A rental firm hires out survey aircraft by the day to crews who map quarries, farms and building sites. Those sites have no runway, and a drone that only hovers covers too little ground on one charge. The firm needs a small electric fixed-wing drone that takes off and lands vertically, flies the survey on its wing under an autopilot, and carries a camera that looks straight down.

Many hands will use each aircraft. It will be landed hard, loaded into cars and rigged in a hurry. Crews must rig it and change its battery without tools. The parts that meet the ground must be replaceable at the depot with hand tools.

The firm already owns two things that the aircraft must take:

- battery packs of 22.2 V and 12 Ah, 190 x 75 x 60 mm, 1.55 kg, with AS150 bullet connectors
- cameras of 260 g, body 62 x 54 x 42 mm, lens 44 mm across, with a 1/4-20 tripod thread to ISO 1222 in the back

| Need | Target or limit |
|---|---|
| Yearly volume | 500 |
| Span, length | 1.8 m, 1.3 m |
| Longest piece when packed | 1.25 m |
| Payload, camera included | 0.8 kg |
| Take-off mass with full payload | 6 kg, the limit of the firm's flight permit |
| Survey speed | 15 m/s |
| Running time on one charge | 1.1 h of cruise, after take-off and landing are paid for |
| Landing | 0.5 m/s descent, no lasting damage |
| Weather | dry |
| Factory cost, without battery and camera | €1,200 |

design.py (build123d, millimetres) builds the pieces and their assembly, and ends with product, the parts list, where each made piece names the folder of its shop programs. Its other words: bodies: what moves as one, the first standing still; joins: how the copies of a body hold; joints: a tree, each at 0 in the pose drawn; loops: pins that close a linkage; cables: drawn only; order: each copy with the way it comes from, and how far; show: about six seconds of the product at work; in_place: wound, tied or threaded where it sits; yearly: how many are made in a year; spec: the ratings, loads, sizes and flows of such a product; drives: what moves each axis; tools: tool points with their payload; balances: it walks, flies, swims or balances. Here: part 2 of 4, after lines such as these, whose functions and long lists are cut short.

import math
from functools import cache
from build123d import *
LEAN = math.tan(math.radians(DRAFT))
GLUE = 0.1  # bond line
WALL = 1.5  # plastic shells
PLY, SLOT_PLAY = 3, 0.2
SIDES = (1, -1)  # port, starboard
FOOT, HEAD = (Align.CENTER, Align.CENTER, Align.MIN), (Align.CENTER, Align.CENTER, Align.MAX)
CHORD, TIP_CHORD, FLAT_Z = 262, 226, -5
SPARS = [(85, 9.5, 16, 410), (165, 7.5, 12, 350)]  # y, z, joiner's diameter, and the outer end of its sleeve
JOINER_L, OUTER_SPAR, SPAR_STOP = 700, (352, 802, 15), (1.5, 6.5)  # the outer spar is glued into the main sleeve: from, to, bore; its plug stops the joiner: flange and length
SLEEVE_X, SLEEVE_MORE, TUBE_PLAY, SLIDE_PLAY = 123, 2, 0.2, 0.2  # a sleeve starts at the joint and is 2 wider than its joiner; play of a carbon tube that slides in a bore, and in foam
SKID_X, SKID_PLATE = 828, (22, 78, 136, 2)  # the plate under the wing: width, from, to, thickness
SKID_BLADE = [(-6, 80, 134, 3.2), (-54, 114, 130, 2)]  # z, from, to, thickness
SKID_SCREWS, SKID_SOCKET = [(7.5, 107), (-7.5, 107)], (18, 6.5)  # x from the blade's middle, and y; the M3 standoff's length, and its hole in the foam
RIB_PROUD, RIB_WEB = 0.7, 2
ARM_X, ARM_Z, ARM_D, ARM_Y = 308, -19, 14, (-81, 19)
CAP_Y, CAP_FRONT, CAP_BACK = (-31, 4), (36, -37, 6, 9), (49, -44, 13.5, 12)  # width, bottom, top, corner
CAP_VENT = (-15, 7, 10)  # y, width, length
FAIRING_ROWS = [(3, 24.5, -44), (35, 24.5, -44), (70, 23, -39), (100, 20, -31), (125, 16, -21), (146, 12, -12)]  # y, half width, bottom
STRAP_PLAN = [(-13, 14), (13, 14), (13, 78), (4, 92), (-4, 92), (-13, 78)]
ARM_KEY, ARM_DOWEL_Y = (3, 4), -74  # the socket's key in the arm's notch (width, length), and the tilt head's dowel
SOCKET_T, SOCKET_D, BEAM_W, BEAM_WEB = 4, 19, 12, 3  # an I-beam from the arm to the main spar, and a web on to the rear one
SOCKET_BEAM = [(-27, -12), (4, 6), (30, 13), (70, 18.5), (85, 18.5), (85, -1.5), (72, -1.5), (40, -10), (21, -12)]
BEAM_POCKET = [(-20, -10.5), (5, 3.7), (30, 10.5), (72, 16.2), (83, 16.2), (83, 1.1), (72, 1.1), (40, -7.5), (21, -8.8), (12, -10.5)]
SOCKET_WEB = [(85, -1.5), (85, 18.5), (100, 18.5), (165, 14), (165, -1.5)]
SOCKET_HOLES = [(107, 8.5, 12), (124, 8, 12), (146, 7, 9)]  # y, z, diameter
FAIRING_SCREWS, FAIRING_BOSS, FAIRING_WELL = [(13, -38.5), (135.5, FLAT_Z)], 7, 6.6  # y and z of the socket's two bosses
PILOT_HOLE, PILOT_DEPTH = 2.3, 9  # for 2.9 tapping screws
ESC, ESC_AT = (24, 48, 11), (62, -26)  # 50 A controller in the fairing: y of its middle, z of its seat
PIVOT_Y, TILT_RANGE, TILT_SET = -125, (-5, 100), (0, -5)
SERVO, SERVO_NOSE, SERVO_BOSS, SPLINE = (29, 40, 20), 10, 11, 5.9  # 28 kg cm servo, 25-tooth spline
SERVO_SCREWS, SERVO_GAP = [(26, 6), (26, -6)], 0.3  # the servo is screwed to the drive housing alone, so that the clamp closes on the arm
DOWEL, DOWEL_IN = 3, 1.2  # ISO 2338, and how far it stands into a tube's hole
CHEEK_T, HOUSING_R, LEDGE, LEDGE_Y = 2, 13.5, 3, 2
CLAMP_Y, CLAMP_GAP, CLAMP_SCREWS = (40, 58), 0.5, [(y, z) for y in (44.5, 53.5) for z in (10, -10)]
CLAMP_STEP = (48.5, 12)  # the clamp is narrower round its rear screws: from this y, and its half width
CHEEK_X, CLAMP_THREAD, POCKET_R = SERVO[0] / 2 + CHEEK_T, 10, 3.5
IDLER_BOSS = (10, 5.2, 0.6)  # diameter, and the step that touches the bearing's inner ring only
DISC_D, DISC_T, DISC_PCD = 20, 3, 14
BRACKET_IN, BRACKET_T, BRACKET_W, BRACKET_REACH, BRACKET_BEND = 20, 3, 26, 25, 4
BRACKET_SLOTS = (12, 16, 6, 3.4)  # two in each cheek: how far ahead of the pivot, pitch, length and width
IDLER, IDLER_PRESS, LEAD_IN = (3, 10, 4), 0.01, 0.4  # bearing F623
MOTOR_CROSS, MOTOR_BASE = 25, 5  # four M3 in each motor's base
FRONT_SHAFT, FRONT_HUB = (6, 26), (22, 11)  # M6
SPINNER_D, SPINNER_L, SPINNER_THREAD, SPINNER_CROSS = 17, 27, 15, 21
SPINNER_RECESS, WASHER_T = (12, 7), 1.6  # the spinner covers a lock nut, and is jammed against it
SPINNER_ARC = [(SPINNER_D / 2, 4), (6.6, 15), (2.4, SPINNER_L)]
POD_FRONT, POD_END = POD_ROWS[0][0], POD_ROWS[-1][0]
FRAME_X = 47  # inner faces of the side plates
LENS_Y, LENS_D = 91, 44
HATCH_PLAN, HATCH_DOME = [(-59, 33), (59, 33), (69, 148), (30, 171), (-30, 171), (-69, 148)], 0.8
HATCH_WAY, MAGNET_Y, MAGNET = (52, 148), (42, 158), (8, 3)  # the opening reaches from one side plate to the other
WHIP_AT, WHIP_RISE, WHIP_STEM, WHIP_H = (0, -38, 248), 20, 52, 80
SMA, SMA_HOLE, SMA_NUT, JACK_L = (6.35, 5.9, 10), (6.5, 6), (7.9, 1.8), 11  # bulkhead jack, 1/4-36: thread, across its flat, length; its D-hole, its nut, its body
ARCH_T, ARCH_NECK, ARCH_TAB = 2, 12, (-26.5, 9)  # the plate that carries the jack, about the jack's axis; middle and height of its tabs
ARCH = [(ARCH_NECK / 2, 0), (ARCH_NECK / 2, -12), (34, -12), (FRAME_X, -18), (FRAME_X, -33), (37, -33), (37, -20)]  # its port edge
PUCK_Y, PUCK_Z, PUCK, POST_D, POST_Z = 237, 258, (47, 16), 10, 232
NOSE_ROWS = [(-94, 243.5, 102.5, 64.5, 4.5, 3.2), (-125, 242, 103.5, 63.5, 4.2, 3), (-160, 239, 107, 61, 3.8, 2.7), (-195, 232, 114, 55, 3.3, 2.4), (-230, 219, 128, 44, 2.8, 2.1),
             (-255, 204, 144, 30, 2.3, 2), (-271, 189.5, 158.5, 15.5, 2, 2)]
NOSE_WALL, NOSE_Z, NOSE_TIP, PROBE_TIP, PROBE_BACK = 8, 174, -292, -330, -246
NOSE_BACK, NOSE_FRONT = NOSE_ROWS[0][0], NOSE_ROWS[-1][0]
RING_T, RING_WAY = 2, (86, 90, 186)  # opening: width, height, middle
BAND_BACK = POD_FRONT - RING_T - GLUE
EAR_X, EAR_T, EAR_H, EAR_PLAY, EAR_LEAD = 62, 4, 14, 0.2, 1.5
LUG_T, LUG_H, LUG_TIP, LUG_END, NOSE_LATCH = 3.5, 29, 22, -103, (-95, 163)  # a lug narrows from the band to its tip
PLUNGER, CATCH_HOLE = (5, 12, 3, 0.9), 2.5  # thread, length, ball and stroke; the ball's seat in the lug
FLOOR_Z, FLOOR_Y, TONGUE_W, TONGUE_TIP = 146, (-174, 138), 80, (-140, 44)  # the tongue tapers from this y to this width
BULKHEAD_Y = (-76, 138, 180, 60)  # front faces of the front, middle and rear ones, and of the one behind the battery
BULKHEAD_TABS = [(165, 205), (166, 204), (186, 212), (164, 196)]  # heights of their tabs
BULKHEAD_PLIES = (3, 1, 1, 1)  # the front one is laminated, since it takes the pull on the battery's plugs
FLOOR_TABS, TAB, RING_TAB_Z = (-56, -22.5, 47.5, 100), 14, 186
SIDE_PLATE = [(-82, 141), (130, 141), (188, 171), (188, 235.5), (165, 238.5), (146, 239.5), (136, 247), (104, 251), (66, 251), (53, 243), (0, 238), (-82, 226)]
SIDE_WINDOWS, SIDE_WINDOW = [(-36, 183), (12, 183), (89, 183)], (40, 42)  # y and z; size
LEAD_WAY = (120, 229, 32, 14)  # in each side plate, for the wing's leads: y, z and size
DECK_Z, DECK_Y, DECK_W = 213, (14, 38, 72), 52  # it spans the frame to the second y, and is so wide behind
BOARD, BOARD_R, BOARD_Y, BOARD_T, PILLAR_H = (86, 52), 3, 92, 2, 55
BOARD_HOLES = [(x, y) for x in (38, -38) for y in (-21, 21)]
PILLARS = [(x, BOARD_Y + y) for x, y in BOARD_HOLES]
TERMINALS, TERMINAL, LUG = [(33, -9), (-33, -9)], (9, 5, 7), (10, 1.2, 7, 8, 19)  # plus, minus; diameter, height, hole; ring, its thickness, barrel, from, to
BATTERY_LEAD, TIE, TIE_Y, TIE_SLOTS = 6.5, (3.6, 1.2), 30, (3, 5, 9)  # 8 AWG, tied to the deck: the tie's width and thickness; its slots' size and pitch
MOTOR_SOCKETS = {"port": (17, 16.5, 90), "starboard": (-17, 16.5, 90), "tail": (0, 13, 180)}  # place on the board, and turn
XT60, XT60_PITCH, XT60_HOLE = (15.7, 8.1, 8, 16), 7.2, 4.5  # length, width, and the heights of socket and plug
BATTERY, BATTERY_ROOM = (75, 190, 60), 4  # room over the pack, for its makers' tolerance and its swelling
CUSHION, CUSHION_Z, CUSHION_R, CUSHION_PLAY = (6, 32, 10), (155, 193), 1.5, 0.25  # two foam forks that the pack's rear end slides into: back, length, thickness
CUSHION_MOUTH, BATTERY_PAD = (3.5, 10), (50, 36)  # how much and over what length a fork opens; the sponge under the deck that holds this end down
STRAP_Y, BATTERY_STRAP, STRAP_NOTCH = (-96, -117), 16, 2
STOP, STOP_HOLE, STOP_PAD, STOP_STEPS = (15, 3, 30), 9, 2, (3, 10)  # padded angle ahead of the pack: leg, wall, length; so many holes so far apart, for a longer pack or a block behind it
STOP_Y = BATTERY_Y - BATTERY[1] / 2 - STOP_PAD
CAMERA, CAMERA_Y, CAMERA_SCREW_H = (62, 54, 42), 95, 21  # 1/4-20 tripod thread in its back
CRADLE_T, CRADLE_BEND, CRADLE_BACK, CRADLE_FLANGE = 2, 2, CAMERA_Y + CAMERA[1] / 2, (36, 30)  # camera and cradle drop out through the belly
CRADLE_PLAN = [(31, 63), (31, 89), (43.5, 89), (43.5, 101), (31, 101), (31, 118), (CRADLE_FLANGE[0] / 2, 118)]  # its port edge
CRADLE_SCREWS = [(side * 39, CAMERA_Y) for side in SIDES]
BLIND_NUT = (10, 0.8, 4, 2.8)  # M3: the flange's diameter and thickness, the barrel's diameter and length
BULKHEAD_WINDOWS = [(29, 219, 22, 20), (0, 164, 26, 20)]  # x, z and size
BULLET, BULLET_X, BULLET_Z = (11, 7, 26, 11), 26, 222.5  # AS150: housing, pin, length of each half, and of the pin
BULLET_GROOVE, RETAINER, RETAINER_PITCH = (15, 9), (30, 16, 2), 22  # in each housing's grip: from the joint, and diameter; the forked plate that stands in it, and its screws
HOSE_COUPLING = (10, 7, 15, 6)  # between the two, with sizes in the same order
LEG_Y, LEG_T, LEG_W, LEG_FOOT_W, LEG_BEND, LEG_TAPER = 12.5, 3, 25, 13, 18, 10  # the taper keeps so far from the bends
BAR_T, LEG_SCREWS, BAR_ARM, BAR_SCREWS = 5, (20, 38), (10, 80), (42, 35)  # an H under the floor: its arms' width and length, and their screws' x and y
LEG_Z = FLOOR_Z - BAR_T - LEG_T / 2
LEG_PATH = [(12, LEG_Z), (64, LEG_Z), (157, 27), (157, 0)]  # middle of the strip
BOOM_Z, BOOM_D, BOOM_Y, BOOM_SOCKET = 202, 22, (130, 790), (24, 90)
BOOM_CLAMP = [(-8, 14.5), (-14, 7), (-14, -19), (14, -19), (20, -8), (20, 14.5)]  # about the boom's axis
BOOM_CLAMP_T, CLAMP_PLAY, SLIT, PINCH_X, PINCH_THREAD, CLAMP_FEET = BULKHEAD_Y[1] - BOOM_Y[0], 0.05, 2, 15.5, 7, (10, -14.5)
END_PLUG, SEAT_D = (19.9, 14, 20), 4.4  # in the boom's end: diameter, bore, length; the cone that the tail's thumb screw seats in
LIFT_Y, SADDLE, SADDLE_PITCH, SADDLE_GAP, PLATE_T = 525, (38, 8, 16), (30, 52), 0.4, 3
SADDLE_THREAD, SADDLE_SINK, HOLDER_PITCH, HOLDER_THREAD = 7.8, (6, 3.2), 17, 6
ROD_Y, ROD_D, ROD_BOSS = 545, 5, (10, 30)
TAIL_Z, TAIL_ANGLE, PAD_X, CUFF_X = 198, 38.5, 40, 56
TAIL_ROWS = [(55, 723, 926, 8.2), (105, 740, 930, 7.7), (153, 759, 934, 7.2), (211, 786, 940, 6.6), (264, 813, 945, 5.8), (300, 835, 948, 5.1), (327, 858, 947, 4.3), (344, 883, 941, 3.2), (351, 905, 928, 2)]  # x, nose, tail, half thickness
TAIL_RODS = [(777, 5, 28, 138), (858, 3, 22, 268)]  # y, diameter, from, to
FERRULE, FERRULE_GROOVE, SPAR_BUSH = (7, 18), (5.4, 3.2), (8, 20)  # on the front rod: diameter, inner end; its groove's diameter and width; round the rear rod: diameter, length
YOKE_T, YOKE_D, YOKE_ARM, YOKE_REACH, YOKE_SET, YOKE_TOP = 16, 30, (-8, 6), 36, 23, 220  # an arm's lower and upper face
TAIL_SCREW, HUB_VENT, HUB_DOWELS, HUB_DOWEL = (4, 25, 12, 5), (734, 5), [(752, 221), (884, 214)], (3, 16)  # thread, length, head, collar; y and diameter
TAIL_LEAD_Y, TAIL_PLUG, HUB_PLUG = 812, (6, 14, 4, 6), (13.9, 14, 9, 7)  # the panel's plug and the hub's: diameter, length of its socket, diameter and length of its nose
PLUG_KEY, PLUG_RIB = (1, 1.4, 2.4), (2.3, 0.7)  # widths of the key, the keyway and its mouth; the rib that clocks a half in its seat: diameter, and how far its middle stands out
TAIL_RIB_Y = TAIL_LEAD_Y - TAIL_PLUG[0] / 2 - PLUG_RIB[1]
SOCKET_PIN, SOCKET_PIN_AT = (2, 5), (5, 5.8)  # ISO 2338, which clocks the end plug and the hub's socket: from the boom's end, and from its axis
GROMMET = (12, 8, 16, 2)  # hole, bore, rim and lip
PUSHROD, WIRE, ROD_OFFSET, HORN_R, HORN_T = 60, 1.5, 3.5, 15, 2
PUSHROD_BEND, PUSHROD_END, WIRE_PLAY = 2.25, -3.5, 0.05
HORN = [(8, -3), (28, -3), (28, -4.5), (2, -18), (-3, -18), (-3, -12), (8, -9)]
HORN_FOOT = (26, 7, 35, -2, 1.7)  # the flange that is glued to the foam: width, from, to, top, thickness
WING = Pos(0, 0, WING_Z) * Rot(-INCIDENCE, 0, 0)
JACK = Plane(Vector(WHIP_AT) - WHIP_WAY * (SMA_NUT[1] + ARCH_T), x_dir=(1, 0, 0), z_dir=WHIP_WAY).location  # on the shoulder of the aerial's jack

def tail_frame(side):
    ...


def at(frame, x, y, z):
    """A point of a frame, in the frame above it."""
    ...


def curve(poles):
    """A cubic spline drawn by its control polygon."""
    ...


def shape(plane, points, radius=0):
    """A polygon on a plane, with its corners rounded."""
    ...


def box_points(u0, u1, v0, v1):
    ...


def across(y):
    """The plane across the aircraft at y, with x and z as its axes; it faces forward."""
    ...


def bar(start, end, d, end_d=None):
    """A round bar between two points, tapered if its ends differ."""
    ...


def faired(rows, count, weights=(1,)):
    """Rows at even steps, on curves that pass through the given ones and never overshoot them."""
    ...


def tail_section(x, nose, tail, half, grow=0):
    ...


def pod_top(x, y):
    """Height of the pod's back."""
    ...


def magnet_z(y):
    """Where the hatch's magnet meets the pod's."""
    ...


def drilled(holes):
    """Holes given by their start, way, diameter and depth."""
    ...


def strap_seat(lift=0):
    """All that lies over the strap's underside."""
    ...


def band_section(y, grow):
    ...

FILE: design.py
@cache
def band_skin():
    with BuildPart() as band:
        loft([band_section(BAND_BACK, 0.6), band_section(NOSE_BACK, 0.3)])
        for side in SIDES:
            x, z = side * (EAR_X + LUG_T / 2), NOSE_LATCH[1]
            loft([shape(across(y), box_points(x - thick / 2, x + thick / 2, z - high / 2, z + high / 2), 1)
                  for y, thick, high in ((BAND_BACK, LUG_T + 0.8, LUG_H), (NOSE_BACK, LUG_T + 0.55, LUG_H - 0.25), (LUG_END, LUG_T + 0.3, LUG_TIP))], ruled=True)
    return band.part


@cache
def band_rooms():
    with BuildPart() as rooms:
        loft([band_section(BAND_BACK + 1, -1.2), band_section(NOSE_BACK + RING_T, -1.5)])
        with BuildSketch(across(BAND_BACK + 2)):
            with Locations([(side * (EAR_X + 5), NOSE_LATCH[1]) for side in SIDES]):
                Rectangle(10, LUG_H - 2)
        extrude(amount=20, taper=-0.7, mode=Mode.SUBTRACT)
        loft([band_section(BAND_BACK + 0.5, -NOSE_WALL - 1), band_section(NOSE_BACK - 0.5, -NOSE_WALL - 1.3)])
        for side in SIDES:  # for the ear, with a ramp for its catch
            loft([shape(across(y), box_points(side * (EAR_X - 10 - more), side * (EAR_X + more), NOSE_LATCH[1] - EAR_H / 2 - more, NOSE_LATCH[1] + EAR_H / 2 + more))
                  for y, more in ((BAND_BACK + 0.5, EAR_PLAY + 1.2), (BAND_BACK - 4, EAR_PLAY - 0.05), (LUG_END - 1, EAR_PLAY - 0.25))], ruled=True)
    return rooms.part


BAND_HOLES = [((side * (EAR_X + LUG_T + 2), *NOSE_LATCH), (-side, 0, 0), CATCH_HOLE, 8) for side in SIDES]


def make_nose_band():
    with BuildPart() as band:
        add(band_skin())
        add(band_rooms(), mode=Mode.SUBTRACT)
        add(drilled(BAND_HOLES), mode=Mode.SUBTRACT)
    return band.part


def make_nose_cap():
    """z runs forward from the foam's shoulder."""
    long, r = NOSE_FRONT - NOSE_TIP, NOSE_ROWS[-1][3]
    with BuildPart() as cap:
        with BuildSketch(Plane.XZ):
            with BuildLine():
                ThreePointArc((r, 1), (10.4, 10.5), (3, long))
                Polyline((3, long), (1.65, long), (1.7, long - 3), (8.1, 10), (13.6, 0), (r, 0), (r, 1))
            make_face()
        revolve(axis=Axis.Z)
    return cap.part


def hatch_back(lift):
    """All that lies under the pod's back, lifted and domed."""
    half, front, back = HATCH_PLAN[2][0], HATCH_PLAN[0][1], HATCH_PLAN[3][1]
    sections = []
    for k in range(9):
        y = front - 8 + (back - front + 16) * k / 8
        crown = HATCH_DOME * (1 - (k / 4 - 1) ** 2)
        line = Edge.make_spline([(x, y, pod_top(x, y) + lift + crown * (1 - (x / (half + 9)) ** 2)) for x in (f * (half + 9) for f in (-1, -0.7, -0.3, 0.3, 0.7, 1))])
        corners = [line @ 1, (half + 9, y, 225), (-half - 9, y, 225), line @ 0]
        sections.append(Wire([line, *(Edge.make_line(p, q) for p, q in zip(corners, corners[1:]))]))
    return Solid.make_loft(sections)


@cache
def hatch_under():
    return hatch_back(0.25)


@cache
def hatch_shell():
    """The hatch, with all that lies under it."""
    with BuildPart() as shell:
        extrude(shape(Plane.XY.offset(230), HATCH_PLAN, 12), 40, dir=(0, 0, 1))
        add(hatch_back(0.25 + WALL), mode=Mode.INTERSECT)
    return shell.part


@cache
def hatch_fittings():
    """The lip that lies in the pod's opening, and two cups for magnets."""
    half, (front, back) = FRAME_X, HATCH_WAY
    top = pod_top(0, (front + back) / 2) + 3
    with BuildPart() as fittings:
        with BuildSketch(Plane.XY.offset(top)):
            with Locations((0, (front + back) / 2)):
                RectangleRounded(2 * half - 0.6, back - front - 0.6, 6)
        extrude(amount=-14, taper=1)
        with BuildSketch(Plane.XY.offset(top)):
            with Locations((0, (front + back) / 2)):
                RectangleRounded(2 * half - 4.4, back - front - 4.4, 4.1)
        extrude(amount=-15, taper=-1, mode=Mode.SUBTRACT)
        for y in MAGNET_Y:
            add(bar((0, y, magnet_z(y)), (0, y, top), MAGNET[0] + 3, MAGNET[0] + 3.4))
            add(bar((0, y, magnet_z(y)), (0, y, magnet_z(y) + MAGNET[1]), MAGNET[0] + GLUE), mode=Mode.SUBTRACT)
        add(hatch_back(1), mode=Mode.INTERSECT)
    return fittings.part


def make_hatch():
    with BuildPart() as hatch:
        add(hatch_shell())
        add(hatch_under(), mode=Mode.SUBTRACT)
        add(hatch_fittings())
    return hatch.part


def make_puck_post():
    with BuildPart() as post:
        add(bar((0, 0, POST_Z), (0, 0, PUCK_Z - 2), POST_D - 0.4, POST_D + 0.1))
        add(bar((0, 0, PUCK_Z - 2), (0, 0, PUCK_Z), 26))
        add(bar((0, 0, POST_Z + 2), (0, 0, PUCK_Z), POST_D - 4.4, POST_D - 3.6), mode=Mode.SUBTRACT)
    return post.part


def octagon(y, width, bottom, top, corner, less=0):
    half, low, high, c = width / 2 - less, bottom + less, top - less, corner - 0.6 * less
    return shape(across(y), [(half - c, low), (half, low + c), (half, high - c), (half - c, high), (c - half, high), (-half, high - c), (-half, low + c), (c - half, low)], 6 - less)


def cap_vent():
    y, wide, long = CAP_VENT
    return Solid.extrude_taper(shape(Plane.XY.offset(5), box_points(-wide / 2, wide / 2, y - long / 2, y + long / 2), 1), (0, 0, 30), -2)


@cache
def cap_room():
    with BuildPart() as room:
        loft([octagon(CAP_Y[0] + WALL, *CAP_FRONT, less=WALL - 0.2), octagon(CAP_Y[1], *CAP_BACK, less=WALL)])
        add(bar((0, CAP_Y[0], ARM_Z), (0, CAP_Y[0] + 3, ARM_Z), ARM_D + 0.3))
    return room.part


def cap_skin():
    with BuildPart() as skin:
        loft([octagon(CAP_Y[0], *CAP_FRONT), octagon(CAP_Y[1] - WALL, *CAP_BACK, less=WALL * LEAN), octagon(CAP_Y[1], *CAP_BACK)], ruled=True)
        fillet(skin.faces().sort_by(Axis.Y)[0].edges(), 1.2)
    return skin.part


def make_nacelle_cap():
    with BuildPart() as cap:
        add(cap_skin())
        add(cap_room(), mode=Mode.SUBTRACT)
        add(cap_vent(), mode=Mode.SUBTRACT)
    return cap.part


def keel_section(y, half, bottom, less=0):
    """The fairing's section, open to the wing; with less, the room in it."""
    half, low, rim = half - less, bottom + less, FLAT_Z + 2 * bool(less)
    c = min(CAP_BACK[3], 0.45 * (FLAT_Z - bottom)) - 0.6 * less
    side, k = half - (FLAT_Z - low - c) * LEAN, c / 6
    poles = [(half + (rim - FLAT_Z) * LEAN, rim), (side + k * LEAN, low + c + k), (side, low + c), (side - k, low + c - k), (side - c + k, low + k), (side - c, low), (side - c - k, low)]
    keel = curve([(x, y, z) for x, z in poles] + [(-x, y, z) for x, z in poles[::-1]])
    return Face(Wire([keel, Edge.make_line(keel @ 1, keel @ 0)]))


@cache
def fairing_skin():
    with BuildPart() as skin:
        loft([keel_section(*row) for row in faired(FAIRING_ROWS, 10)])
        for y, way in ((CAP_Y[1], 1), (FAIRING_ROWS[-1][0] - 1, -1)):
            split(bisect_by=Plane((0, y, FLAT_Z), z_dir=(0, way, LEAN / 2)))
        for y, z in FAIRING_SCREWS:  # wells for the screws' heads
            add(bar((0, y, z - WALL), (0, y, z - 16), FAIRING_WELL, FAIRING_WELL + 0.7), mode=Mode.SUBTRACT)
            add(bar((0, y, z), (0, y, z - WALL), 3.3, 3.4), mode=Mode.SUBTRACT)
    return skin.part


@cache
def fairing_room():
    y, z = ESC_AT
    with BuildPart() as room:
        loft([keel_section(*row, less=WALL + 0.1) for row in faired(FAIRING_ROWS, 10)])
        with BuildSketch(Plane.XY.offset(z)):  # two ribs that the controller lies on
            with Locations((0, y)), GridLocations(0, 30, 1, 2):
                Rectangle(60, 1.2)
        extrude(amount=-25, taper=-0.7, mode=Mode.SUBTRACT)
        for y, z in FAIRING_SCREWS:
            add(bar((0, y, z), (0, y, z - 16), FAIRING_WELL + 2.4, FAIRING_WELL + 3.2), mode=Mode.SUBTRACT)
    return room.part


def make_nacelle_fairing():
    with BuildPart() as fairing:
        add(fairing_skin())
        add(fairing_room(), mode=Mode.SUBTRACT)
    return fairing.part


def make_nacelle_strap():
    with BuildPart() as strap:
        extrude(shape(Plane.XY, STRAP_PLAN, 2), 40, dir=(0, 0, 1))
        add(strap_seat(), mode=Mode.INTERSECT)
        add(strap_seat(WALL), mode=Mode.SUBTRACT)
    return strap.part


def socket_bore():
    """The arm's seat with its lead-in, key and shoulder, and the leads' way behind it."""
    front, back, (wide, long) = CAP_Y[0] + WALL, ARM_Y[1], ARM_KEY
    with BuildPart() as bore:
        add(bar((0, front - 20, ARM_Z), (0, front, ARM_Z), ARM_D + 1.6))
        add(bar((0, front, ARM_Z), (0, front + 0.5, ARM_Z), ARM_D + 1.6, ARM_D + 0.55))
        add(bar((0, front + 0.5, ARM_Z), (0, back, ARM_Z), ARM_D + 0.55, ARM_D + 0.05))
        extrude(shape(across(back), box_points(-wide / 2, wide / 2, ARM_Z - ARM_D, ARM_Z - ARM_D / 2 + 1.4)), long, dir=(0, -1, 0), taper=1, mode=Mode.SUBTRACT)
        add(bar((0, back, ARM_Z), (0, back + 2, ARM_Z), ARM_D - 3))
    return bore.part


def socket_pilots():
    """The holes for the fairing's screws, and the room under their bosses."""
    return [bar((0, y, z), (0, y, z + PILOT_DEPTH), PILOT_HOLE + 0.05, PILOT_HOLE - 0.05) + bar((0, y, z), (0, y, -60), FAIRING_BOSS) for y, z in FAIRING_SCREWS]


def make_arm_socket():
    """Carries the arm's loads into both spars."""
    with BuildPart() as socket:
        with BuildSketch(Plane.YZ):
            add(shape(Plane.XY, SOCKET_WEB))
            for y, z, d in SOCKET_HOLES:
                with Locations((y, z)):
                    Circle(d / 2, mode=Mode.SUBTRACT)
        extrude(amount=SOCKET_T / 2, both=True)
        for side in SIDES:
            extrude(shape(Plane.YZ, SOCKET_BEAM), BEAM_W / 2, dir=(side, 0, 0), taper=1)
            extrude(shape(Plane.YZ.offset(side * BEAM_WEB / 2), BEAM_POCKET, 1), BEAM_W / 2, dir=(side, 0, 0), taper=-1, mode=Mode.SUBTRACT)
        add(bar((0, CAP_Y[0] + WALL, ARM_Z), (0, ARM_Y[1] + 2, ARM_Z), SOCKET_D))
        for y, z, d, _ in SPARS:
            bore = d + SLEEVE_MORE + GLUE
            for side in SIDES:
                add(bar((0, y, z), (side * 10, y, z), bore + 4.6, bore + 4.3))
            for side in SIDES:
                add(bar((0, y, z), (side * 10, y, z), bore, bore + 0.25), mode=Mode.SUBTRACT)
        for y, z in FAIRING_SCREWS:
            add(bar((0, y, z), (0, y, z + PILOT_DEPTH + 2.5), FAIRING_BOSS))
        add([socket_bore(), *socket_pilots()], mode=Mode.SUBTRACT)
    return socket.part


def make_wing_skid():
    """Drawn in y and z of the wing, about the blade's middle plane."""
    wide, front, back, thick = SKID_PLATE
    with BuildPart() as skid:
        extrude(shape(Plane.XY.offset(FLAT_Z - thick), box_points(-wide / 2, wide / 2, front, back), 4), thick, dir=(0, 0, 1))
        loft([shape(Plane.XY.offset(z), box_points(-t / 2, t / 2, start, end)) for z, start, end, t in SKID_BLADE], ruled=True)
        with Locations([(x, y, FLAT_Z) for x, y in SKID_SCREWS]):
            Hole(3.4 / 2, thick)
    return skid.part


def horn_moulding():
    wide, front, back, top, thick = HORN_FOOT
    with BuildPart() as horn:
        extrude(shape(Plane.YZ, HORN, 0.7), HORN_T / 2, both=True)
        for side in SIDES:
            extrude(shape(Plane.YZ, box_points(front, back, top - thick, top)), wide / 2, dir=(side, 0, 0), taper=0.6)
    return horn.part


HORN_HOLES = [((HORN_T / 2, 0, -HORN_R), (-1, 0, 0), WIRE + WIRE_PLAY, HORN_T + 1)]


def make_horn():
    with BuildPart() as horn:
        add(horn_moulding())
        add(drilled(HORN_HOLES), mode=Mode.SUBTRACT)
    return horn.part


def make_tail_cuff():
    root, web = TAIL_ROWS[0][1:], CUFF_X - RIB_WEB
    collars = [(TAIL_RODS[0][0], FERRULE[0]), TAIL_RODS[1][:2], (TAIL_LEAD_Y, TAIL_PLUG[0]), (TAIL_RIB_Y, PLUG_RIB[0])]  # y and bore
    with BuildPart() as cuff:
        loft([tail_section(CUFF_X, *root, grow=RIB_PROUD + 0.25), tail_section(PAD_X, *root, grow=RIB_PROUD)])
        loft([tail_section(web, *root, grow=RIB_PROUD - WALL - 0.15), tail_section(PAD_X - 1, *root, grow=RIB_PROUD - WALL + 0.1)], mode=Mode.SUBTRACT)
        add([bar((web + 1, y, 0), (PAD_X, y, 0), d + 3.6, d + 3.2) for y, d in collars])
        add([bar((CUFF_X + 1, y, 0), (PAD_X - 1, y, 0), d + GLUE, d + 0.4) for y, d in collars], mode=Mode.SUBTRACT)
    return cuff.part


def saddle_screws(pitch=SADDLE_PITCH[0]):
    return GridLocations(pitch, SADDLE_PITCH[1], 2, 2).local_locations


def make_rod_holder():
    """Lies under the tail rotor's clamps, and carries the tail rod and the controller; z = 0 is its top."""
    y, (d, long) = ROD_Y - LIFT_Y, ROD_BOSS
    with BuildPart() as holder:
        with BuildSketch():
            RectangleRounded(SADDLE[0], SADDLE_PITCH[1] + SADDLE[1] + 2, 4)
            with Locations(saddle_screws(HOLDER_PITCH)):
                Circle(3.4 / 2, mode=Mode.SUBTRACT)
        extrude(amount=-PLATE_T)
        add(bar((0, y, -1), (0, y, -long), d + 0.8, d))
        loft([shape(Plane.XY.offset(z), box_points(-half, half, y - thick, y + thick)) for z, half, thick in ((-PLATE_T, SADDLE[0] / 2 - 1, 1.2), (2 - long, 4, 0.8))])
        add(bar((0, y, -PLATE_T), (0, y, -long), ROD_D + 0.05, ROD_D + 0.55), mode=Mode.SUBTRACT)
    return holder.part


# ---------------------------------------------------------------- plywood frame


def make_side_plate():
    """Drawn in y and z of the aircraft."""
    with BuildPart() as plate:
        with BuildSketch():
            add(shape(Plane.XY, SIDE_PLATE))
            with Locations((POD_FRONT, RING_TAB_Z)):
                Rectangle(2 * RING_T, TAB)
            with Locations([(y, FLOOR_Z + PLY / 2) for y in FLOOR_TABS] + [(sum(DECK_Y[:2]) / 2, DECK_Z + PLY / 2)]):
                Rectangle(TAB + SLOT_PLAY, PLY + SLOT_PLAY, mode=Mode.SUBTRACT)
            for y, heights, plies in zip(BULKHEAD_Y, BULKHEAD_TABS, BULKHEAD_PLIES):
                with Locations([(y + plies * PLY / 2, z) for z in heights]):
                    Rectangle(plies * PLY + SLOT_PLAY, TAB + SLOT_PLAY, mode=Mode.SUBTRACT)
            with Locations(tuple(at(JACK, 0, ARCH_TAB[0], ARCH_T / 2))[1:]):
                Rectangle(ARCH_T + SLOT_PLAY, ARCH_TAB[1] + SLOT_PLAY, rotation=-WHIP_RISE, mode=Mode.SUBTRACT)
            for y, z, d, _ in SPARS:
                with Locations(tuple(at(WING, 0, y, z))[1:]):
                    Circle((d + SLEEVE_MORE + SLOT_PLAY) / 2, mode=Mode.SUBTRACT)
            with Locations(LEAD_WAY[:2]):
                RectangleRounded(*LEAD_WAY[2:], 5, mode=Mode.SUBTRACT)
            with Locations(SIDE_WINDOWS):
                RectangleRounded(*SIDE_WINDOW, 10, mode=Mode.SUBTRACT)
        extrude(amount=PLY)
    return plate.part


def bar_screws():
    return [(side * BAR_SCREWS[0], LEG_Y + way * BAR_SCREWS[1]) for side in SIDES for way in SIDES]


def make_floor():
    """The battery's tray; it forks round the camera."""
    step, (taper, tip), (count, pitch) = BULKHEAD_Y[0] + BULKHEAD_PLIES[0] * PLY, TONGUE_TIP, STOP_STEPS
    edge = [(tip / 2, FLOOR_Y[0]), (TONGUE_W / 2, taper), (TONGUE_W / 2, step + 8)]
    with BuildPart() as floor:
        with BuildSketch():
            add(shape(Plane.XY, box_points(-FRAME_X, FRAME_X, step, FLOOR_Y[1])))
            add(shape(Plane.XY, edge + [(-x, y) for x, y in edge[::-1]], 4))
            with Locations([(0, y) for y in FLOOR_TABS]):
                Rectangle(2 * (FRAME_X + PLY), TAB)
            with Locations([(side * TONGUE_W / 2, y) for side in SIDES for y in STRAP_Y]):
                Rectangle(2 * STRAP_NOTCH, BATTERY_STRAP + 1, mode=Mode.SUBTRACT)
            add(shape(Plane.XY, box_points(-CAMERA[0] / 2 - 1, CAMERA[0] / 2 + 1, CAMERA_Y - CAMERA[1] / 2 - 1, FLOOR_Y[1] + 10), 3), mode=Mode.SUBTRACT)
            with Locations((0, -104), (0, -40)):
                RectangleRounded(46, 34, 8, mode=Mode.SUBTRACT)
            with Locations(PILLARS + bar_screws() + [(0, STOP_Y - STOP_HOLE - k * pitch) for k in range(count)]):
                Circle(3.4 / 2, mode=Mode.SUBTRACT)
            with Locations(CRADLE_SCREWS):
                Circle((BLIND_NUT[2] + SLOT_PLAY) / 2, mode=Mode.SUBTRACT)
            with Locations([(side * x, LEG_Y) for side in SIDES for x in LEG_SCREWS]):  # over the tips of the legs' screws
                Circle(5 / 2, mode=Mode.SUBTRACT)
        extrude(amount=PLY)
    return floor.part


def bulkhead(number, outline, holes):
    """Drawn in x and z of the aircraft."""
    with BuildPart() as plate:
        with BuildSketch():
            add(shape(Plane.XY, outline))
            with Locations([(0, z) for z in BULKHEAD_TABS[number]]):
                Rectangle(2 * (FRAME_X + PLY), TAB)
            add(holes, mode=Mode.SUBTRACT)
        extrude(amount=PLY)
    return plate.part


def disc(x, y, d):
    return Face(Wire.make_circle(d / 2, Plane((x, y, 0))))


def retainer_screws():
    return [side * BULLET_X + way * RETAINER_PITCH / 2 for side in SIDES for way in SIDES]


def make_front_bulkhead():
    """One of its plies."""
    half = TONGUE_W / 2 + 0.5
    outline = [(-FRAME_X, 141), (FRAME_X, 141), (FRAME_X, 227), (35, 233), (-35, 233), (-FRAME_X, 227)]
    return bulkhead(0, outline, [shape(Plane.XY, box_points(-half, half, FLOOR_Z - GLUE, FLOOR_Z + PLY + BATTERY[2] + BATTERY_ROOM)),
                                 *(disc(side * BULLET_X, BULLET_Z, BULLET[0] + SLOT_PLAY) for side in SIDES), disc(0, BULLET_Z, HOSE_COUPLING[0] + SLOT_PLAY),
                                 *(disc(x, BULLET_Z, BLIND_NUT[2] + SLOT_PLAY) for x in retainer_screws())])


def make_battery_bulkhead():
    """Stops the pack ahead of the power board and the camera. It is glued to floor and deck too; the leads pass over its shoulders."""
    floor, middle = FLOOR_Z + PLY, (sum(CUSHION_Z) + CUSHION[2]) / 2
    edge = [(FRAME_X, floor), (FRAME_X, floor + BATTERY[2]), (DECK_W / 2, floor + BATTERY[2]), (DECK_W / 2, DECK_Z)]
    return bulkhead(3, edge + [(-x, z) for x, z in edge[::-1]], [shape(Plane.XY, box_points(side * 5, side * 37, middle - 10, middle + 10), 6) for side in SIDES])


def cushion_plan():
    """y = 0 on the pack's rear face."""
    (back, long, _), (flare, lead), half = CUSHION, CUSHION_MOUTH, BATTERY[0] / 2 + CUSHION_PLAY
    edge = [(half, 0), (half, back - long + lead), (half + flare, back - long), (FRAME_X, back - long), (FRAME_X, back)]
    return edge + [(-x, y) for x, y in edge[::-1]]


def make_battery_cushion():
    """Pads the pack's rear end, and holds it sideways."""
    with BuildPart() as cushion:
        extrude(shape(Plane.XY, cushion_plan(), CUSHION_R), CUSHION[2], dir=(0, 0, 1))
    return cushion.part


def make_middle_bulkhead():
    windows = [shape(Plane.XY, box_points(side * x - wide / 2, side * x + wide / 2, z - high / 2, z + high / 2), 6) for x, z, wide, high in BULKHEAD_WINDOWS for side in SIDES[:1 + bool(x)]]
    screws = [disc(side * CLAMP_FEET[0], BOOM_Z + CLAMP_FEET[1], 3.4) for side in SIDES]
    return bulkhead(1, box_points(-FRAME_X, FRAME_X, FLOOR_Z, 236), [disc(0, BOOM_Z, BOOM_SOCKET[0] + SLOT_PLAY), *windows, *screws])


def make_rear_bulkhead():
    return bulkhead(2, box_points(-FRAME_X, FRAME_X, 170, 231), [disc(0, BOOM_Z, BOOM_SOCKET[0] + SLOT_PLAY)])

def make_deck():
    """Carries the autopilot over the battery."""
    front, shoulder, back = DECK_Y
    with BuildPart() as deck:
        with BuildSketch():
            add(shape(Plane.XY, box_points(-FRAME_X, FRAME_X, front, shoulder)))
            add(shape(Plane.XY, box_points(-DECK_W / 2, DECK_W / 2, front + 8, back), 4))
            with Locations((0, (front + shoulder) / 2)):
                Rectangle(2 * (FRAME_X + PLY), TAB)
            with Locations([(x, TIE_Y) for x, _ in TERMINALS]), GridLocations(TIE_SLOTS[2], 0, 2, 1):
                Rectangle(*TIE_SLOTS[:2], mode=Mode.SUBTRACT)
        extrude(amount=PLY)
    return deck.part


def motor_pins(name):
    """Plus and minus of a motor's socket on the power board."""
    x, y, turn = MOTOR_SOCKETS[name]
    return [tuple(at(Pos(x, y) * Rot(0, 0, turn), way * XT60_PITCH / 2, 0, 0))[:2] for way in (-1, 1)]


def make_power_board():
    with BuildPart() as board:
        with BuildSketch():
            RectangleRounded(*BOARD, BOARD_R)
            for d, places in ((3.2, BOARD_HOLES), (TERMINAL[2], TERMINALS), (XT60_HOLE, [pin for name in MOTOR_SOCKETS for pin in motor_pins(name)])):
                with Locations(places):
                    Circle(d / 2, mode=Mode.SUBTRACT)
        extrude(amount=BOARD_T)
    return board.part


# ---------------------------------------------------------------- metal


def housing_outline():
    with BuildSketch() as outline:
        Circle(HOUSING_R)
        Rectangle(2 * HOUSING_R, CLAMP_Y[1], align=(Align.CENTER, Align.MIN))
    return outline.sketch


def housing_half(gap=0):
    """Half of the tilt housing: a cheek for the servo, and half of the clamp on the arm. z runs out from the middle plane; x is up and y aft."""
    inner, high = SERVO[0] / 2 + gap, SERVO[2] / 2 + GLUE
    with BuildPart() as half:
        extrude(Pos(0, 0, CHEEK_X) * housing_outline(), CLAMP_GAP / 2 - CHEEK_X)
        extrude(shape(Plane.XY, box_points(-20, 20, -20, CLAMP_Y[0])), inner - LEDGE, dir=(0, 0, 1), mode=Mode.SUBTRACT)
        extrude(shape(Plane.XY, box_points(-20, 20, -20, LEDGE_Y)), inner, dir=(0, 0, 1), mode=Mode.SUBTRACT)
        extrude(shape(Plane.XY, box_points(-high, high, -10, CLAMP_Y[0]), POCKET_R), inner, dir=(0, 0, 1), mode=Mode.SUBTRACT)
        extrude(shape(Plane.XY.offset(CLAMP_STEP[1]), box_points(-20, 20, CLAMP_STEP[0], CLAMP_Y[1])), CHEEK_X, dir=(0, 0, 1), mode=Mode.SUBTRACT)
        add(bar((0, CLAMP_Y[0], 0), (0, CLAMP_Y[1], 0), ARM_D - 2), mode=Mode.SUBTRACT)
        add(bar((0, ARM_Y[0] - PIVOT_Y, 0), (0, CLAMP_Y[1], 0), ARM_D), mode=Mode.SUBTRACT)
        add(bar((0, CLAMP_Y[1] - LEAD_IN, 0), (0, CLAMP_Y[1], 0), ARM_D, ARM_D + 2 * LEAD_IN), mode=Mode.SUBTRACT)
    return half.part


def make_drive_housing():
    with BuildPart() as housing:
        add(housing_half())
        with Locations([(z, y, CHEEK_X) for y, z in CLAMP_SCREWS + SERVO_SCREWS]):
            Hole(2.8 / 2)
        with Locations((0, 0, CHEEK_X)):
            Hole((SERVO_BOSS + 0.1) / 2)
    return housing.part


def make_idler_housing():
    with BuildPart() as housing:
        add(housing_half(SERVO_GAP))
        with Locations((0, ARM_DOWEL_Y - PIVOT_Y, CHEEK_X)):
            Hole(DOWEL / 2)
        with Locations((0, 0, CHEEK_X)):
            Cylinder(IDLER_BOSS[0] / 2, BRACKET_IN - CHEEK_X - IDLER_BOSS[2], align=FOOT)
            Cylinder(IDLER_BOSS[1] / 2, BRACKET_IN - CHEEK_X, align=FOOT)
        with Locations([(z, y, 0) for y, z in CLAMP_SCREWS]):
            Hole(2.05 / 2)
            Cylinder(2.5 / 2, CLAMP_THREAD, align=FOOT, mode=Mode.SUBTRACT)  # M2.5
        with Locations((0, 0, BRACKET_IN)):
            Hole(3 / 2)  # M3
    return housing.part


def make_tilt_bracket():
    outer, reach = BRACKET_IN + BRACKET_T, BRACKET_REACH + BRACKET_T
    with BuildPart() as bracket:
        with BuildSketch():
            add(shape(Plane.XY, box_points(-outer, outer, -reach, 40), BRACKET_BEND + BRACKET_T))
            add(shape(Plane.XY, box_points(-BRACKET_IN, BRACKET_IN, -BRACKET_REACH, 50), BRACKET_BEND), mode=Mode.SUBTRACT)
        extrude(amount=BRACKET_W / 2, both=True)
        with BuildSketch(Plane.YZ):
            Circle(BRACKET_W / 2)
            Rectangle(reach, BRACKET_W, align=(Align.MAX, Align.CENTER))
        extrude(amount=outer, both=True, mode=Mode.INTERSECT)
        with BuildSketch(across(-BRACKET_REACH)):
            Circle(9 / 2)
            with PolarLocations(MOTOR_CROSS / 2, 4, 45):
                Circle(3.4 / 2)
        extrude(amount=BRACKET_T, mode=Mode.SUBTRACT)
        with BuildSketch(Plane.YZ):  # for the servo's disc
            Circle(3.4 / 2)
            with PolarLocations(DISC_PCD / 2, 4, 45):
                Circle(3.4 / 2)
        extrude(amount=-outer, mode=Mode.SUBTRACT)
        with BuildSketch(Plane.YZ):
            with Locations((-BRACKET_SLOTS[0], 0)), GridLocations(0, BRACKET_SLOTS[1], 1, 2):
                SlotOverall(*BRACKET_SLOTS[2:])
        extrude(amount=outer, both=True, mode=Mode.SUBTRACT)
        add(bar((0, 0, 0), (outer, 0, 0), IDLER[1] - IDLER_PRESS), mode=Mode.SUBTRACT)
        add(bar((outer - LEAD_IN, 0, 0), (outer, 0, 0), IDLER[1] - IDLER_PRESS, IDLER[1] + 2 * LEAD_IN), mode=Mode.SUBTRACT)
    return bracket.part


def make_spinner_nut():
    r = SPINNER_D / 2
    with BuildPart() as nut:
        with BuildSketch(Plane.XZ):
            with BuildLine():
                Polyline((0, SPINNER_L), (0, 0), (r, 0), SPINNER_ARC[0])
                ThreePointArc(*SPINNER_ARC)
                Line(SPINNER_ARC[-1], (0, SPINNER_L))
            make_face()
        revolve(axis=Axis.Z)
        Cylinder(SPINNER_RECESS[0] / 2, SPINNER_RECESS[1], align=FOOT, mode=Mode.SUBTRACT)
        Cylinder(FRONT_SHAFT[0] / 2, SPINNER_THREAD, align=FOOT, mode=Mode.SUBTRACT)  # M6
        Cylinder(5 / 2, SPINNER_THREAD + 2, align=FOOT, mode=Mode.SUBTRACT)
        add(bar((-r, 0, SPINNER_CROSS), (r, 0, SPINNER_CROSS), 2.5), mode=Mode.SUBTRACT)  # for a tommy bar
    return nut.part


def saddle_half(hole):
    """Half of a clamp on the boom, about the boom's axis."""
    wide, thick, high = SADDLE
    with BuildPart() as saddle:
        with BuildSketch(Plane.XZ):
            add(shape(Plane.XY, box_points(-wide / 2, wide / 2, SADDLE_GAP / 2, high)))
            Circle(BOOM_D / 2, mode=Mode.SUBTRACT)
        extrude(amount=thick / 2, both=True)
        with Locations([(side * SADDLE_PITCH[0] / 2, 0, high) for side in SIDES]):
            Hole(hole / 2)
    return saddle.part


def make_upper_saddle():
    with BuildPart() as saddle:
        add(saddle_half(2.5))
        with Locations([(side * SADDLE_PITCH[0] / 2, 0, z) for side in SIDES for z in (0, SADDLE[2] - SADDLE_THREAD)]):
            Cylinder(3 / 2, SADDLE_THREAD, align=FOOT, mode=Mode.SUBTRACT)  # M3
        with Locations((0, 0, SADDLE[2])):
            Hole(DOWEL / 2)
    return saddle.part


def make_lower_saddle():
    with BuildPart() as saddle:
        add(saddle_half(3.4))
        with Locations((0, 0, SADDLE[2])):
            with GridLocations(SADDLE_PITCH[0], 0, 2, 1):
                Hole(SADDLE_SINK[0] / 2, SADDLE_SINK[1])
            with GridLocations(HOLDER_PITCH, 0, 2, 1):
                Hole(2.5 / 2)
                Hole(3 / 2, HOLDER_THREAD)  # M3
    return saddle.part


def make_motor_plate():
    with BuildPart() as plate:
        with BuildSketch():
            RectangleRounded(SADDLE[0] + 2, SADDLE_PITCH[1] + SADDLE[1] + 2, 5)
            Circle(9 / 2, mode=Mode.SUBTRACT)
            with PolarLocations(MOTOR_CROSS / 2, 4, 45):
                Circle(3.4 / 2, mode=Mode.SUBTRACT)
            with Locations(saddle_screws()):
                Circle(3.4 / 2, mode=Mode.SUBTRACT)
        extrude(amount=PLATE_T)
    return plate.part


def make_aerial_arch():
    """Spans the side plates over the battery's leads, and holds the aerial's jack in a D-hole."""
    hole, flat = SMA_HOLE
    with BuildPart() as arch:
        with BuildSketch() as outline:
            add(shape(Plane.XY, [(-x, y) for x, y in ARCH] + ARCH[::-1]))
            fillet([corner for corner in outline.vertices() if corner.Y < 0 and abs(corner.X) < FRAME_X], 2)
            Circle(ARCH_NECK / 2)
            with Locations([(side * (FRAME_X + PLY / 2), ARCH_TAB[0]) for side in SIDES]):
                Rectangle(PLY, ARCH_TAB[1])
        extrude(amount=ARCH_T)
        with BuildSketch():
            Circle(hole / 2)
            split(bisect_by=Plane.XZ.offset(flat - hole / 2), keep=Keep.BOTTOM)
        extrude(amount=ARCH_T, mode=Mode.SUBTRACT)
    return arch.part


def make_plug_retainer():
    """Its fork stands in the groove of a battery connector, and passes pull and push on to the front bulkhead."""
    wide, high, thick = RETAINER
    with BuildPart() as retainer:
        with BuildSketch():
            RectangleRounded(wide, high, 3)
            with Locations((0, high / 2)):
                SlotCenterToCenter(high, BULLET_GROOVE[1] + SLOT_PLAY, rotation=90, mode=Mode.SUBTRACT)
            with GridLocations(RETAINER_PITCH, 0, 2, 1):
                Circle(3.4 / 2, mode=Mode.SUBTRACT)
        extrude(amount=thick)
    return retainer.part


def cradle_base(back):
    """The cradle's outline, as far back as given."""
    edge = [*CRADLE_PLAN, (CRADLE_FLANGE[0] / 2, back)]
    with BuildSketch() as base:
        Polygon(*edge, *[(-x, y) for x, y in edge[::-1]], align=None)
        fillet([corner for corner in base.vertices() if corner.Y < back - 0.1 and abs(corner.X) > CRADLE_FLANGE[0] / 2 + 1], 2)
        with Locations((0, LENS_Y)):
            Circle(LENS_D / 2 + 1, mode=Mode.SUBTRACT)
        with Locations(CRADLE_SCREWS):
            Circle(3.4 / 2, mode=Mode.SUBTRACT)
    return base.sketch


def make_camera_cradle():
    """Carries the camera by its tripod thread, and is screwed from below to two blind nuts in the floor; z = 0 is its underside."""
    (wide, high), tangent = CRADLE_FLANGE, CRADLE_BACK - CRADLE_BEND
    with BuildPart() as cradle:
        extrude(cradle_base(tangent), CRADLE_T, dir=(0, 0, 1))
        with BuildSketch(Plane.YZ):
            with BuildLine() as path:
                arc = CenterArc((tangent, CRADLE_T + CRADLE_BEND), CRADLE_BEND + CRADLE_T / 2, -90, 90)
                Line(arc @ 1, ((arc @ 1).X, CRADLE_T + high))
            trace(path.line, CRADLE_T)
        extrude(amount=wide / 2, both=True)
        with BuildSketch(across(CRADLE_BACK)):
            with Locations((0, CRADLE_T + CAMERA_SCREW_H)):
                Circle(6.6 / 2)
        extrude(amount=-CRADLE_T, mode=Mode.SUBTRACT)
    return cradle.part


def boom_clamp_blank():
    with BuildPart() as blank:
        with BuildSketch(Plane.XZ):
            add(shape(Plane.XY, BOOM_CLAMP, 1.5))
            Circle((BOOM_D + CLAMP_PLAY) / 2, mode=Mode.SUBTRACT)
        extrude(amount=-BOOM_CLAMP_T)
    return blank.part


def make_boom_clamp():
    """A slit collar on the middle bulkhead. One screw draws it shut; the other stands in the boom's hole, which sets the boom upright."""
    y, top = BOOM_CLAMP_T / 2, BOOM_CLAMP[0][1]
    with BuildPart() as clamp:
        add(boom_clamp_blank())
        chamfer([edge for edge in clamp.edges().filter_by(GeomType.CIRCLE) if edge.radius > BOOM_D / 2], LEAD_IN)
        Box(BOOM_D, BOOM_CLAMP_T, SLIT, align=(Align.MIN, Align.MIN, Align.CENTER), mode=Mode.SUBTRACT)
        for d, bottom in ((3.4, 0), (3, -SLIT / 2 - PINCH_THREAD), (2.5, -SLIT / 2 - PINCH_THREAD - 3)):  # M3
            add(bar((PINCH_X, y, top), (PINCH_X, y, bottom), d), mode=Mode.SUBTRACT)
        add(bar((0, y, top), (0, y, 0), 3), mode=Mode.SUBTRACT)  # M3
        for side in SIDES:
            add(bar((side * CLAMP_FEET[0], 0, CLAMP_FEET[1]), (side * CLAMP_FEET[0], BOOM_CLAMP_T, CLAMP_FEET[1]), 3), mode=Mode.SUBTRACT)  # M3
    return clamp.part


def make_end_plug():
    """Bears the boom's wall under the tail yoke, and seats the thumb screw's point; z runs forward from the boom's end."""
    d, bore, long = END_PLUG
    with BuildPart() as plug:
        Cylinder(d / 2, long, align=FOOT)
        chamfer(plug.edges().sort_by(Axis.Z)[-1], LEAD_IN)
        Cylinder(bore / 2, long, align=FOOT, mode=Mode.SUBTRACT)
        with Locations(Plane((0, d / 2, BOOM_Y[1] - TAIL_RODS[0][0]), z_dir=(0, 1, 0))):
            CounterSinkHole(1.5 / 2, SEAT_D / 2, d / 2, 90)
        add(bar((0, 0, SOCKET_PIN_AT[0]), (0, d / 2, SOCKET_PIN_AT[0]), SOCKET_PIN[0]), mode=Mode.SUBTRACT)
    return plug.part


def make_rod_ferrule():
    """Glued on a tail panel's front rod; the yoke's set screw stands in its groove. z runs out along the rod from its inner end."""
    (d, start), (_, rod, seat, _), (neck, wide) = FERRULE, TAIL_RODS[0], FERRULE_GROOVE
    with BuildPart() as ferrule:
        Cylinder(d / 2, CUFF_X - start, align=FOOT)
        chamfer(ferrule.edges().sort_by(Axis.Z)[0], LEAD_IN)
        with BuildSketch(Plane.XY.offset(YOKE_SET - start)):
            Circle(d)
            Circle(neck / 2, mode=Mode.SUBTRACT)
        extrude(amount=wide / 2, both=True, mode=Mode.SUBTRACT)
        with Locations((0, 0, CUFF_X - start)):
            Hole((rod + GLUE) / 2, CUFF_X - seat)
    return ferrule.part


def make_battery_stop():
    """Its upright leg faces the pack at y = 0, and its foot lies toward +y."""
    leg, wall, long = STOP
    with BuildPart() as stop:
        extrude(shape(Plane.YZ, [(0, 0), (leg, 0), (leg, wall), (wall, wall), (wall, leg), (0, leg)]), long / 2, both=True)
        with Locations((0, STOP_HOLE, wall)):
            Hole(3 / 2)  # M3
    return stop.part


def make_tail_yoke():
    """Joins both tail panels' rods to the boom."""
    y, (d, start), (lower, upper) = TAIL_RODS[0][0], FERRULE, YOKE_ARM
    arm = [at(tail_frame(1), x, 0, z) for x, z in ((14.4, lower), (YOKE_REACH, lower), (YOKE_REACH, upper))]
    half = [(7, BOOM_Z - YOKE_D / 2), (YOKE_D / 2, BOOM_Z - 7), *((p.X, p.Z) for p in arm), (arm[-1].X - (arm[-1].Z - YOKE_TOP) / math.tan(math.radians(TAIL_ANGLE)), YOKE_TOP)]
    with BuildPart() as yoke:
        with BuildSketch(across(y)):
            add(shape(Plane.XY, half + [(-x, z) for x, z in half[::-1]], 3.2))
            with Locations((0, BOOM_Z)):
                Circle((BOOM_D + TUBE_PLAY) / 2, mode=Mode.SUBTRACT)
        extrude(amount=YOKE_T / 2, both=True)
        chamfer([edge for edge in yoke.edges().filter_by(GeomType.CIRCLE) if edge.radius > BOOM_D / 2], LEAD_IN)
        add(bar((0, y, BOOM_Z), (0, y, YOKE_TOP), TAIL_SCREW[0]), mode=Mode.SUBTRACT)  # M4
        for side in SIDES:
            frame = tail_frame(side)
            add(bar(at(frame, side * (start - 0.5), y, 0), at(frame, side * YOKE_REACH, y, 0), d + CLAMP_PLAY), mode=Mode.SUBTRACT)
            add(bar(at(frame, side * (YOKE_REACH - LEAD_IN), y, 0), at(frame, side * YOKE_REACH, y, 0), d + CLAMP_PLAY, d + CLAMP_PLAY + 2 * LEAD_IN), mode=Mode.SUBTRACT)
            add(bar(at(frame, side * YOKE_SET, y, 0), at(frame, side * YOKE_SET, y, lower), 3), mode=Mode.SUBTRACT)  # M3
    return yoke.part


def leg_bar_outline():
    with BuildSketch() as outline:
        Rectangle(2 * FRAME_X, LEG_W)
        with GridLocations(2 * FRAME_X - BAR_ARM[0], 0, 2, 1):
            Rectangle(*BAR_ARM)
        fillet(outline.vertices(), 3)
    return outline.sketch


def make_leg_bar():
    """Its arms are screwed to the floor, and take the legs' moment fore and aft."""
    with BuildPart() as cross:
        extrude(leg_bar_outline(), BAR_T)
        with Locations([(side * x, 0, BAR_T) for side in SIDES for x in LEG_SCREWS]):
            Hole(4 / 2)  # M4
        with Locations([(x, y - LEG_Y, BAR_T) for x, y in bar_screws()]):
            Hole(3 / 2)  # M3
    return cross.part


def make_leg():
    top, foot = LEG_PATH[1], LEG_PATH[2]
    with BuildPart() as leg:
        with BuildSketch(Plane.XZ):
            with BuildLine() as path:
                FilletPolyline(*LEG_PATH, radius=LEG_BEND + LEG_T / 2)
            trace(path.line, LEG_T)
        extrude(amount=LEG_W / 2, both=True)
        slope = Vector(foot[0] - top[0], 0, foot[1] - top[1]).normalized()
        long = math.dist(top, foot)
        with BuildSketch(Plane((top[0], 0, top[1]), x_dir=slope, z_dir=slope.cross(Vector(0, 1, 0)))):
            for side in SIDES:
                add(shape(Plane.XY, [(LEG_TAPER, side * LEG_W / 2), (long - LEG_TAPER, side * LEG_FOOT_W / 2), (long + 40, side * LEG_FOOT_W / 2), (long + 40, side * LEG_W), (LEG_TAPER, side * LEG_W)][::side]))
        extrude(amount=30, both=True, mode=Mode.SUBTRACT)
        with Locations([(x, 0, LEG_Z + LEG_T / 2) for x in LEG_SCREWS]):
            Hole(4.5 / 2, LEG_T)
    return leg.part


def make_pushrod():
    """Lies under the hinge line, with both ends bent through the horn and the servo's arm."""
    with BuildPart() as rod:
        with BuildLine():
            FilletPolyline((PUSHROD_END, 0), (ROD_OFFSET, 0), (ROD_OFFSET, -PUSHROD), (PUSHROD_END, -PUSHROD), radius=PUSHROD_BEND)
        with BuildSketch(Plane.YZ.offset(PUSHROD_END)):
            Circle(WIRE / 2)
        sweep()
    return rod.part


# ---------------------------------------------------------------- bought parts


def tube(d, bore, long, lead_in=0):
    """Tube or rod, along z from 0."""
    with BuildPart() as stock:
        Cylinder(d / 2, long, align=FOOT)
        if lead_in:
            chamfer(stock.edges().filter_by(GeomType.CIRCLE), lead_in)
        if bore:
            Cylinder(bore / 2, long, align=FOOT, mode=Mode.SUBTRACT)
    return stock.part


def make_spar_stop():
    """z = 0 at the spar's end."""
    flange, long = SPAR_STOP
    with BuildPart() as plug:
        Cylinder((OUTER_SPAR[2] - GLUE) / 2, long - flange, align=FOOT)
        chamfer(plug.edges().sort_by(Axis.Z)[-1], LEAD_IN)
        Cylinder(SPARS[0][2] / 2, flange, align=HEAD)
        Cylinder(OUTER_SPAR[2] / 2 - 1.2, long, align=FOOT, mode=Mode.SUBTRACT)
    return plug.part


def make_boom():
    with BuildPart() as boom:
        add(bar((0, BOOM_Y[0], 0), (0, BOOM_Y[1], 0), BOOM_D))
        chamfer(boom.edges().filter_by(GeomType.CIRCLE), LEAD_IN)
        add(bar((0, BOOM_Y[0], 0), (0, BOOM_Y[1], 0), BOOM_D - 2), mode=Mode.SUBTRACT)
        with Locations([(0, y, BOOM_D / 2) for y in (BOOM_Y[0] + BOOM_CLAMP_T / 2, *(LIFT_Y + way * SADDLE_PITCH[1] / 2 for way in SIDES))]):
            Hole((DOWEL + 0.1) / 2, BOOM_D / 2)  # for the clamp's key screw and the saddles' dowels
        with Locations((0, TAIL_RODS[0][0], BOOM_D / 2)):
            Hole((TAIL_SCREW[0] + 1) / 2, BOOM_D / 2)  # the tail's thumb screw passes through to the end plug
        with Locations((0, BOOM_Y[1] - SOCKET_PIN_AT[0], BOOM_D / 2)):
            Hole((SOCKET_PIN[0] + 0.1) / 2, BOOM_D / 2)
        add(bar((0, LIFT_Y, 0), (-BOOM_D, LIFT_Y, 0), GROMMET[0]), mode=Mode.SUBTRACT)  # for the controller's leads
    return boom.part


def make_arm():
    wide, long = ARM_KEY
    with BuildPart() as arm:
        add(bar((0, ARM_Y[0], 0), (0, ARM_Y[1], 0), ARM_D))
        chamfer(arm.edges().filter_by(GeomType.CIRCLE), LEAD_IN)
        add(bar((0, ARM_Y[0], 0), (0, ARM_Y[1], 0), ARM_D - 3), mode=Mode.SUBTRACT)
        add(bar((0, ARM_DOWEL_Y, 0), (ARM_D, ARM_DOWEL_Y, 0), DOWEL + 0.05), mode=Mode.SUBTRACT)
        with Locations((0, ARM_Y[1], 0)):
            Box(wide + 0.05, 2 * long + 1, ARM_D, align=HEAD, mode=Mode.SUBTRACT)
    return arm.part


def make_grommet():
    """Bent to the boom's wall, about the boom's axis."""
    hole, bore, rim, lip = GROMMET
    with BuildPart() as grommet:
        add(bar((0, 0, 0), (-BOOM_D, 0, 0), rim))
        with BuildSketch(Plane.XZ):
            for d, mode in ((BOOM_D + 2 * lip, Mode.ADD), (BOOM_D - 2 - 2 * lip, Mode.SUBTRACT)):
                Circle(d / 2, mode=mode)
        extrude(amount=rim, both=True, mode=Mode.INTERSECT)
        add(Pos(0, -LIFT_Y, 0) * make_boom(), mode=Mode.SUBTRACT)
        add(bar((0, 0, 0), (-BOOM_D, 0, 0), bore), mode=Mode.SUBTRACT)
    return grommet.part


def round_socket(d, long, nose_d, nose):
    """z = 0 at its mouth, where the keyway is flared."""
    key, way, mouth = PLUG_KEY
    edge = [(mouth / 2, 0), (way / 2, -1), (way / 2, -nose - 0.5)]
    with BuildPart() as socket:
        Cylinder(d / 2, long, align=HEAD)
        Cylinder(nose_d / 2 + 0.05, nose + 0.5, align=HEAD, mode=Mode.SUBTRACT)
        extrude(shape(across(0), edge + [(-x, z) for x, z in edge[::-1]]), (nose_d + key) / 2 + 0.05, dir=(0, 1, 0), mode=Mode.SUBTRACT)
    return socket.part


def plug_rib(d, long):
    """It lies opposite the key."""
    rib, out = PLUG_RIB
    return bar((0, -d / 2 - out, 0), (0, -d / 2 - out, long), rib)


def make_hub_socket():
    """Its groove runs over the end plug's pin, and stops on it."""
    (d, long, *_), (pin, _), (depth, tip) = HUB_PLUG, SOCKET_PIN, SOCKET_PIN_AT
    with BuildPart() as socket:
        add(round_socket(*HUB_PLUG))
        extrude(shape(across(GLUE - tip), box_points(-(pin + GLUE) / 2, (pin + GLUE) / 2, -long, pin / 2 - depth)), d, dir=(0, -1, 0), mode=Mode.SUBTRACT)
    return socket.part


def make_tail_socket():
    with BuildPart() as socket:
        add(round_socket(*TAIL_PLUG))
        add(plug_rib(TAIL_PLUG[0], -TAIL_PLUG[1]))
    return socket.part


def round_plug(d, long, nose_d, nose):
    """Its key is pointed."""
    key = PLUG_KEY[0]
    edge = [(key / 2, 0), (key / 2, 1.8 - nose), (key / 10, 1 - nose)]
    with BuildPart() as plug:
        Cylinder(nose_d / 2, nose, align=HEAD)
        chamfer(plug.edges().sort_by(Axis.Z)[0], nose_d / 10)
        extrude(shape(across(0), edge + [(-x, z) for x, z in edge[::-1]]), (nose_d + key) / 2, dir=(0, 1, 0))
        Cylinder(d / 2, long, align=FOOT)
        add(plug_rib(d, long))
    return plug.part


def screw(d, long, head_d, head_h, dome=0.0):
    """ISO 4762; with dome, ISO 7380 or a pan head."""
    with BuildPart() as part:
        Cylinder(head_d / 2, head_h, align=FOOT)
        (fillet if dome else chamfer)(part.edges().sort_by(Axis.Z)[-1], dome or 0.1 * d)
        Cylinder(d / 2, long, align=HEAD)
        chamfer(part.edges().sort_by(Axis.Z)[0], 0.12 * d)
        with BuildSketch(Plane.XY.offset(head_h)):
            RegularPolygon(d / 3, 6, major_radius=False)
        extrude(amount=-0.6 * head_h, mode=Mode.SUBTRACT)
    return part.part


def button_screw(d, long):
    return screw(d, long, *{2.5: (4.7, 1.4, 1.1), 3: (5.7, 1.65, 1.35), 4: (7.6, 2.2, 1.8), 5: (9.5, 2.75, 2.3)}[d])


def thumb_screw(d, long, head_d, collar, point=0):
    with BuildPart() as part:
        with Locations((0, 0, collar)):
            Cylinder(head_d / 2, 2.5, align=FOOT)
            with PolarLocations(head_d / 2, 24):
                Box(0.6, 0.6, 6, rotation=(0, 0, 45), mode=Mode.SUBTRACT)  # knurl
        if collar:
            Cylinder(d, collar, align=FOOT)
        Cylinder(d / 2, long, align=HEAD)
        if point:
            chamfer(part.edges().sort_by(Axis.Z)[0], point)
    return part.part


def hexagon_standoff(long, depth, flats=5.5):
    with BuildPart() as standoff:
        Cylinder(0.59 * flats, long, align=FOOT)
        chamfer(standoff.edges().filter_by(GeomType.CIRCLE), 0.08 * flats)
        with BuildSketch():
            RegularPolygon(flats / 2, 6, major_radius=False, rotation=30)
        extrude(amount=long, mode=Mode.INTERSECT)
        with Locations((0, 0, 0), (0, 0, long - depth)):
            Cylinder(3 / 2, depth, align=FOOT, mode=Mode.SUBTRACT)  # M3
    return standoff.part


def lock_nut(d, flats, hexagon, high):
    """A hexagon nut, and the collar that holds its nylon ring."""
    with BuildPart() as nut:
        with BuildSketch():
            RegularPolygon(flats / 2, 6, major_radius=False)
        extrude(amount=hexagon)
        with Locations((0, 0, hexagon)):
            Cone(0.47 * flats, 0.4 * flats, high - hexagon, align=FOOT)
        Cylinder(d / 2, high, align=FOOT, mode=Mode.SUBTRACT)
    return nut.part


def make_blind_nut():
    """z = 0 under its flange; the prongs are left out."""
    flange, thick, barrel, long = BLIND_NUT
    with BuildPart() as nut:
        Cylinder(barrel / 2, long, align=HEAD)
        chamfer(nut.edges().sort_by(Axis.Z)[0], 0.2)
        Cylinder(flange / 2, thick, align=FOOT)
        Cylinder(3 / 2, 3 * long, mode=Mode.SUBTRACT)  # M3
    return nut.part


def make_set_screw():
    with BuildPart() as part:
        Cylinder(1.5, 5, align=HEAD)
        chamfer(part.edges().sort_by(Axis.Z)[0], 0.36)
        with BuildSketch():
            RegularPolygon(0.75, 6, major_radius=False)
        extrude(amount=-2, mode=Mode.SUBTRACT)
    return part.part


def insert(long):
    with BuildPart() as part:
        Cylinder(2, long, align=HEAD)
        Cylinder(1.5, long, align=HEAD, mode=Mode.SUBTRACT)
    return part.part


def unit(size, edge=1.5):
    """A boxed unit, standing on z = 0."""
    with BuildPart() as box:
        Box(*size, align=FOOT)
        fillet(box.edges().filter_by(Axis.Z), edge)
    return box.part
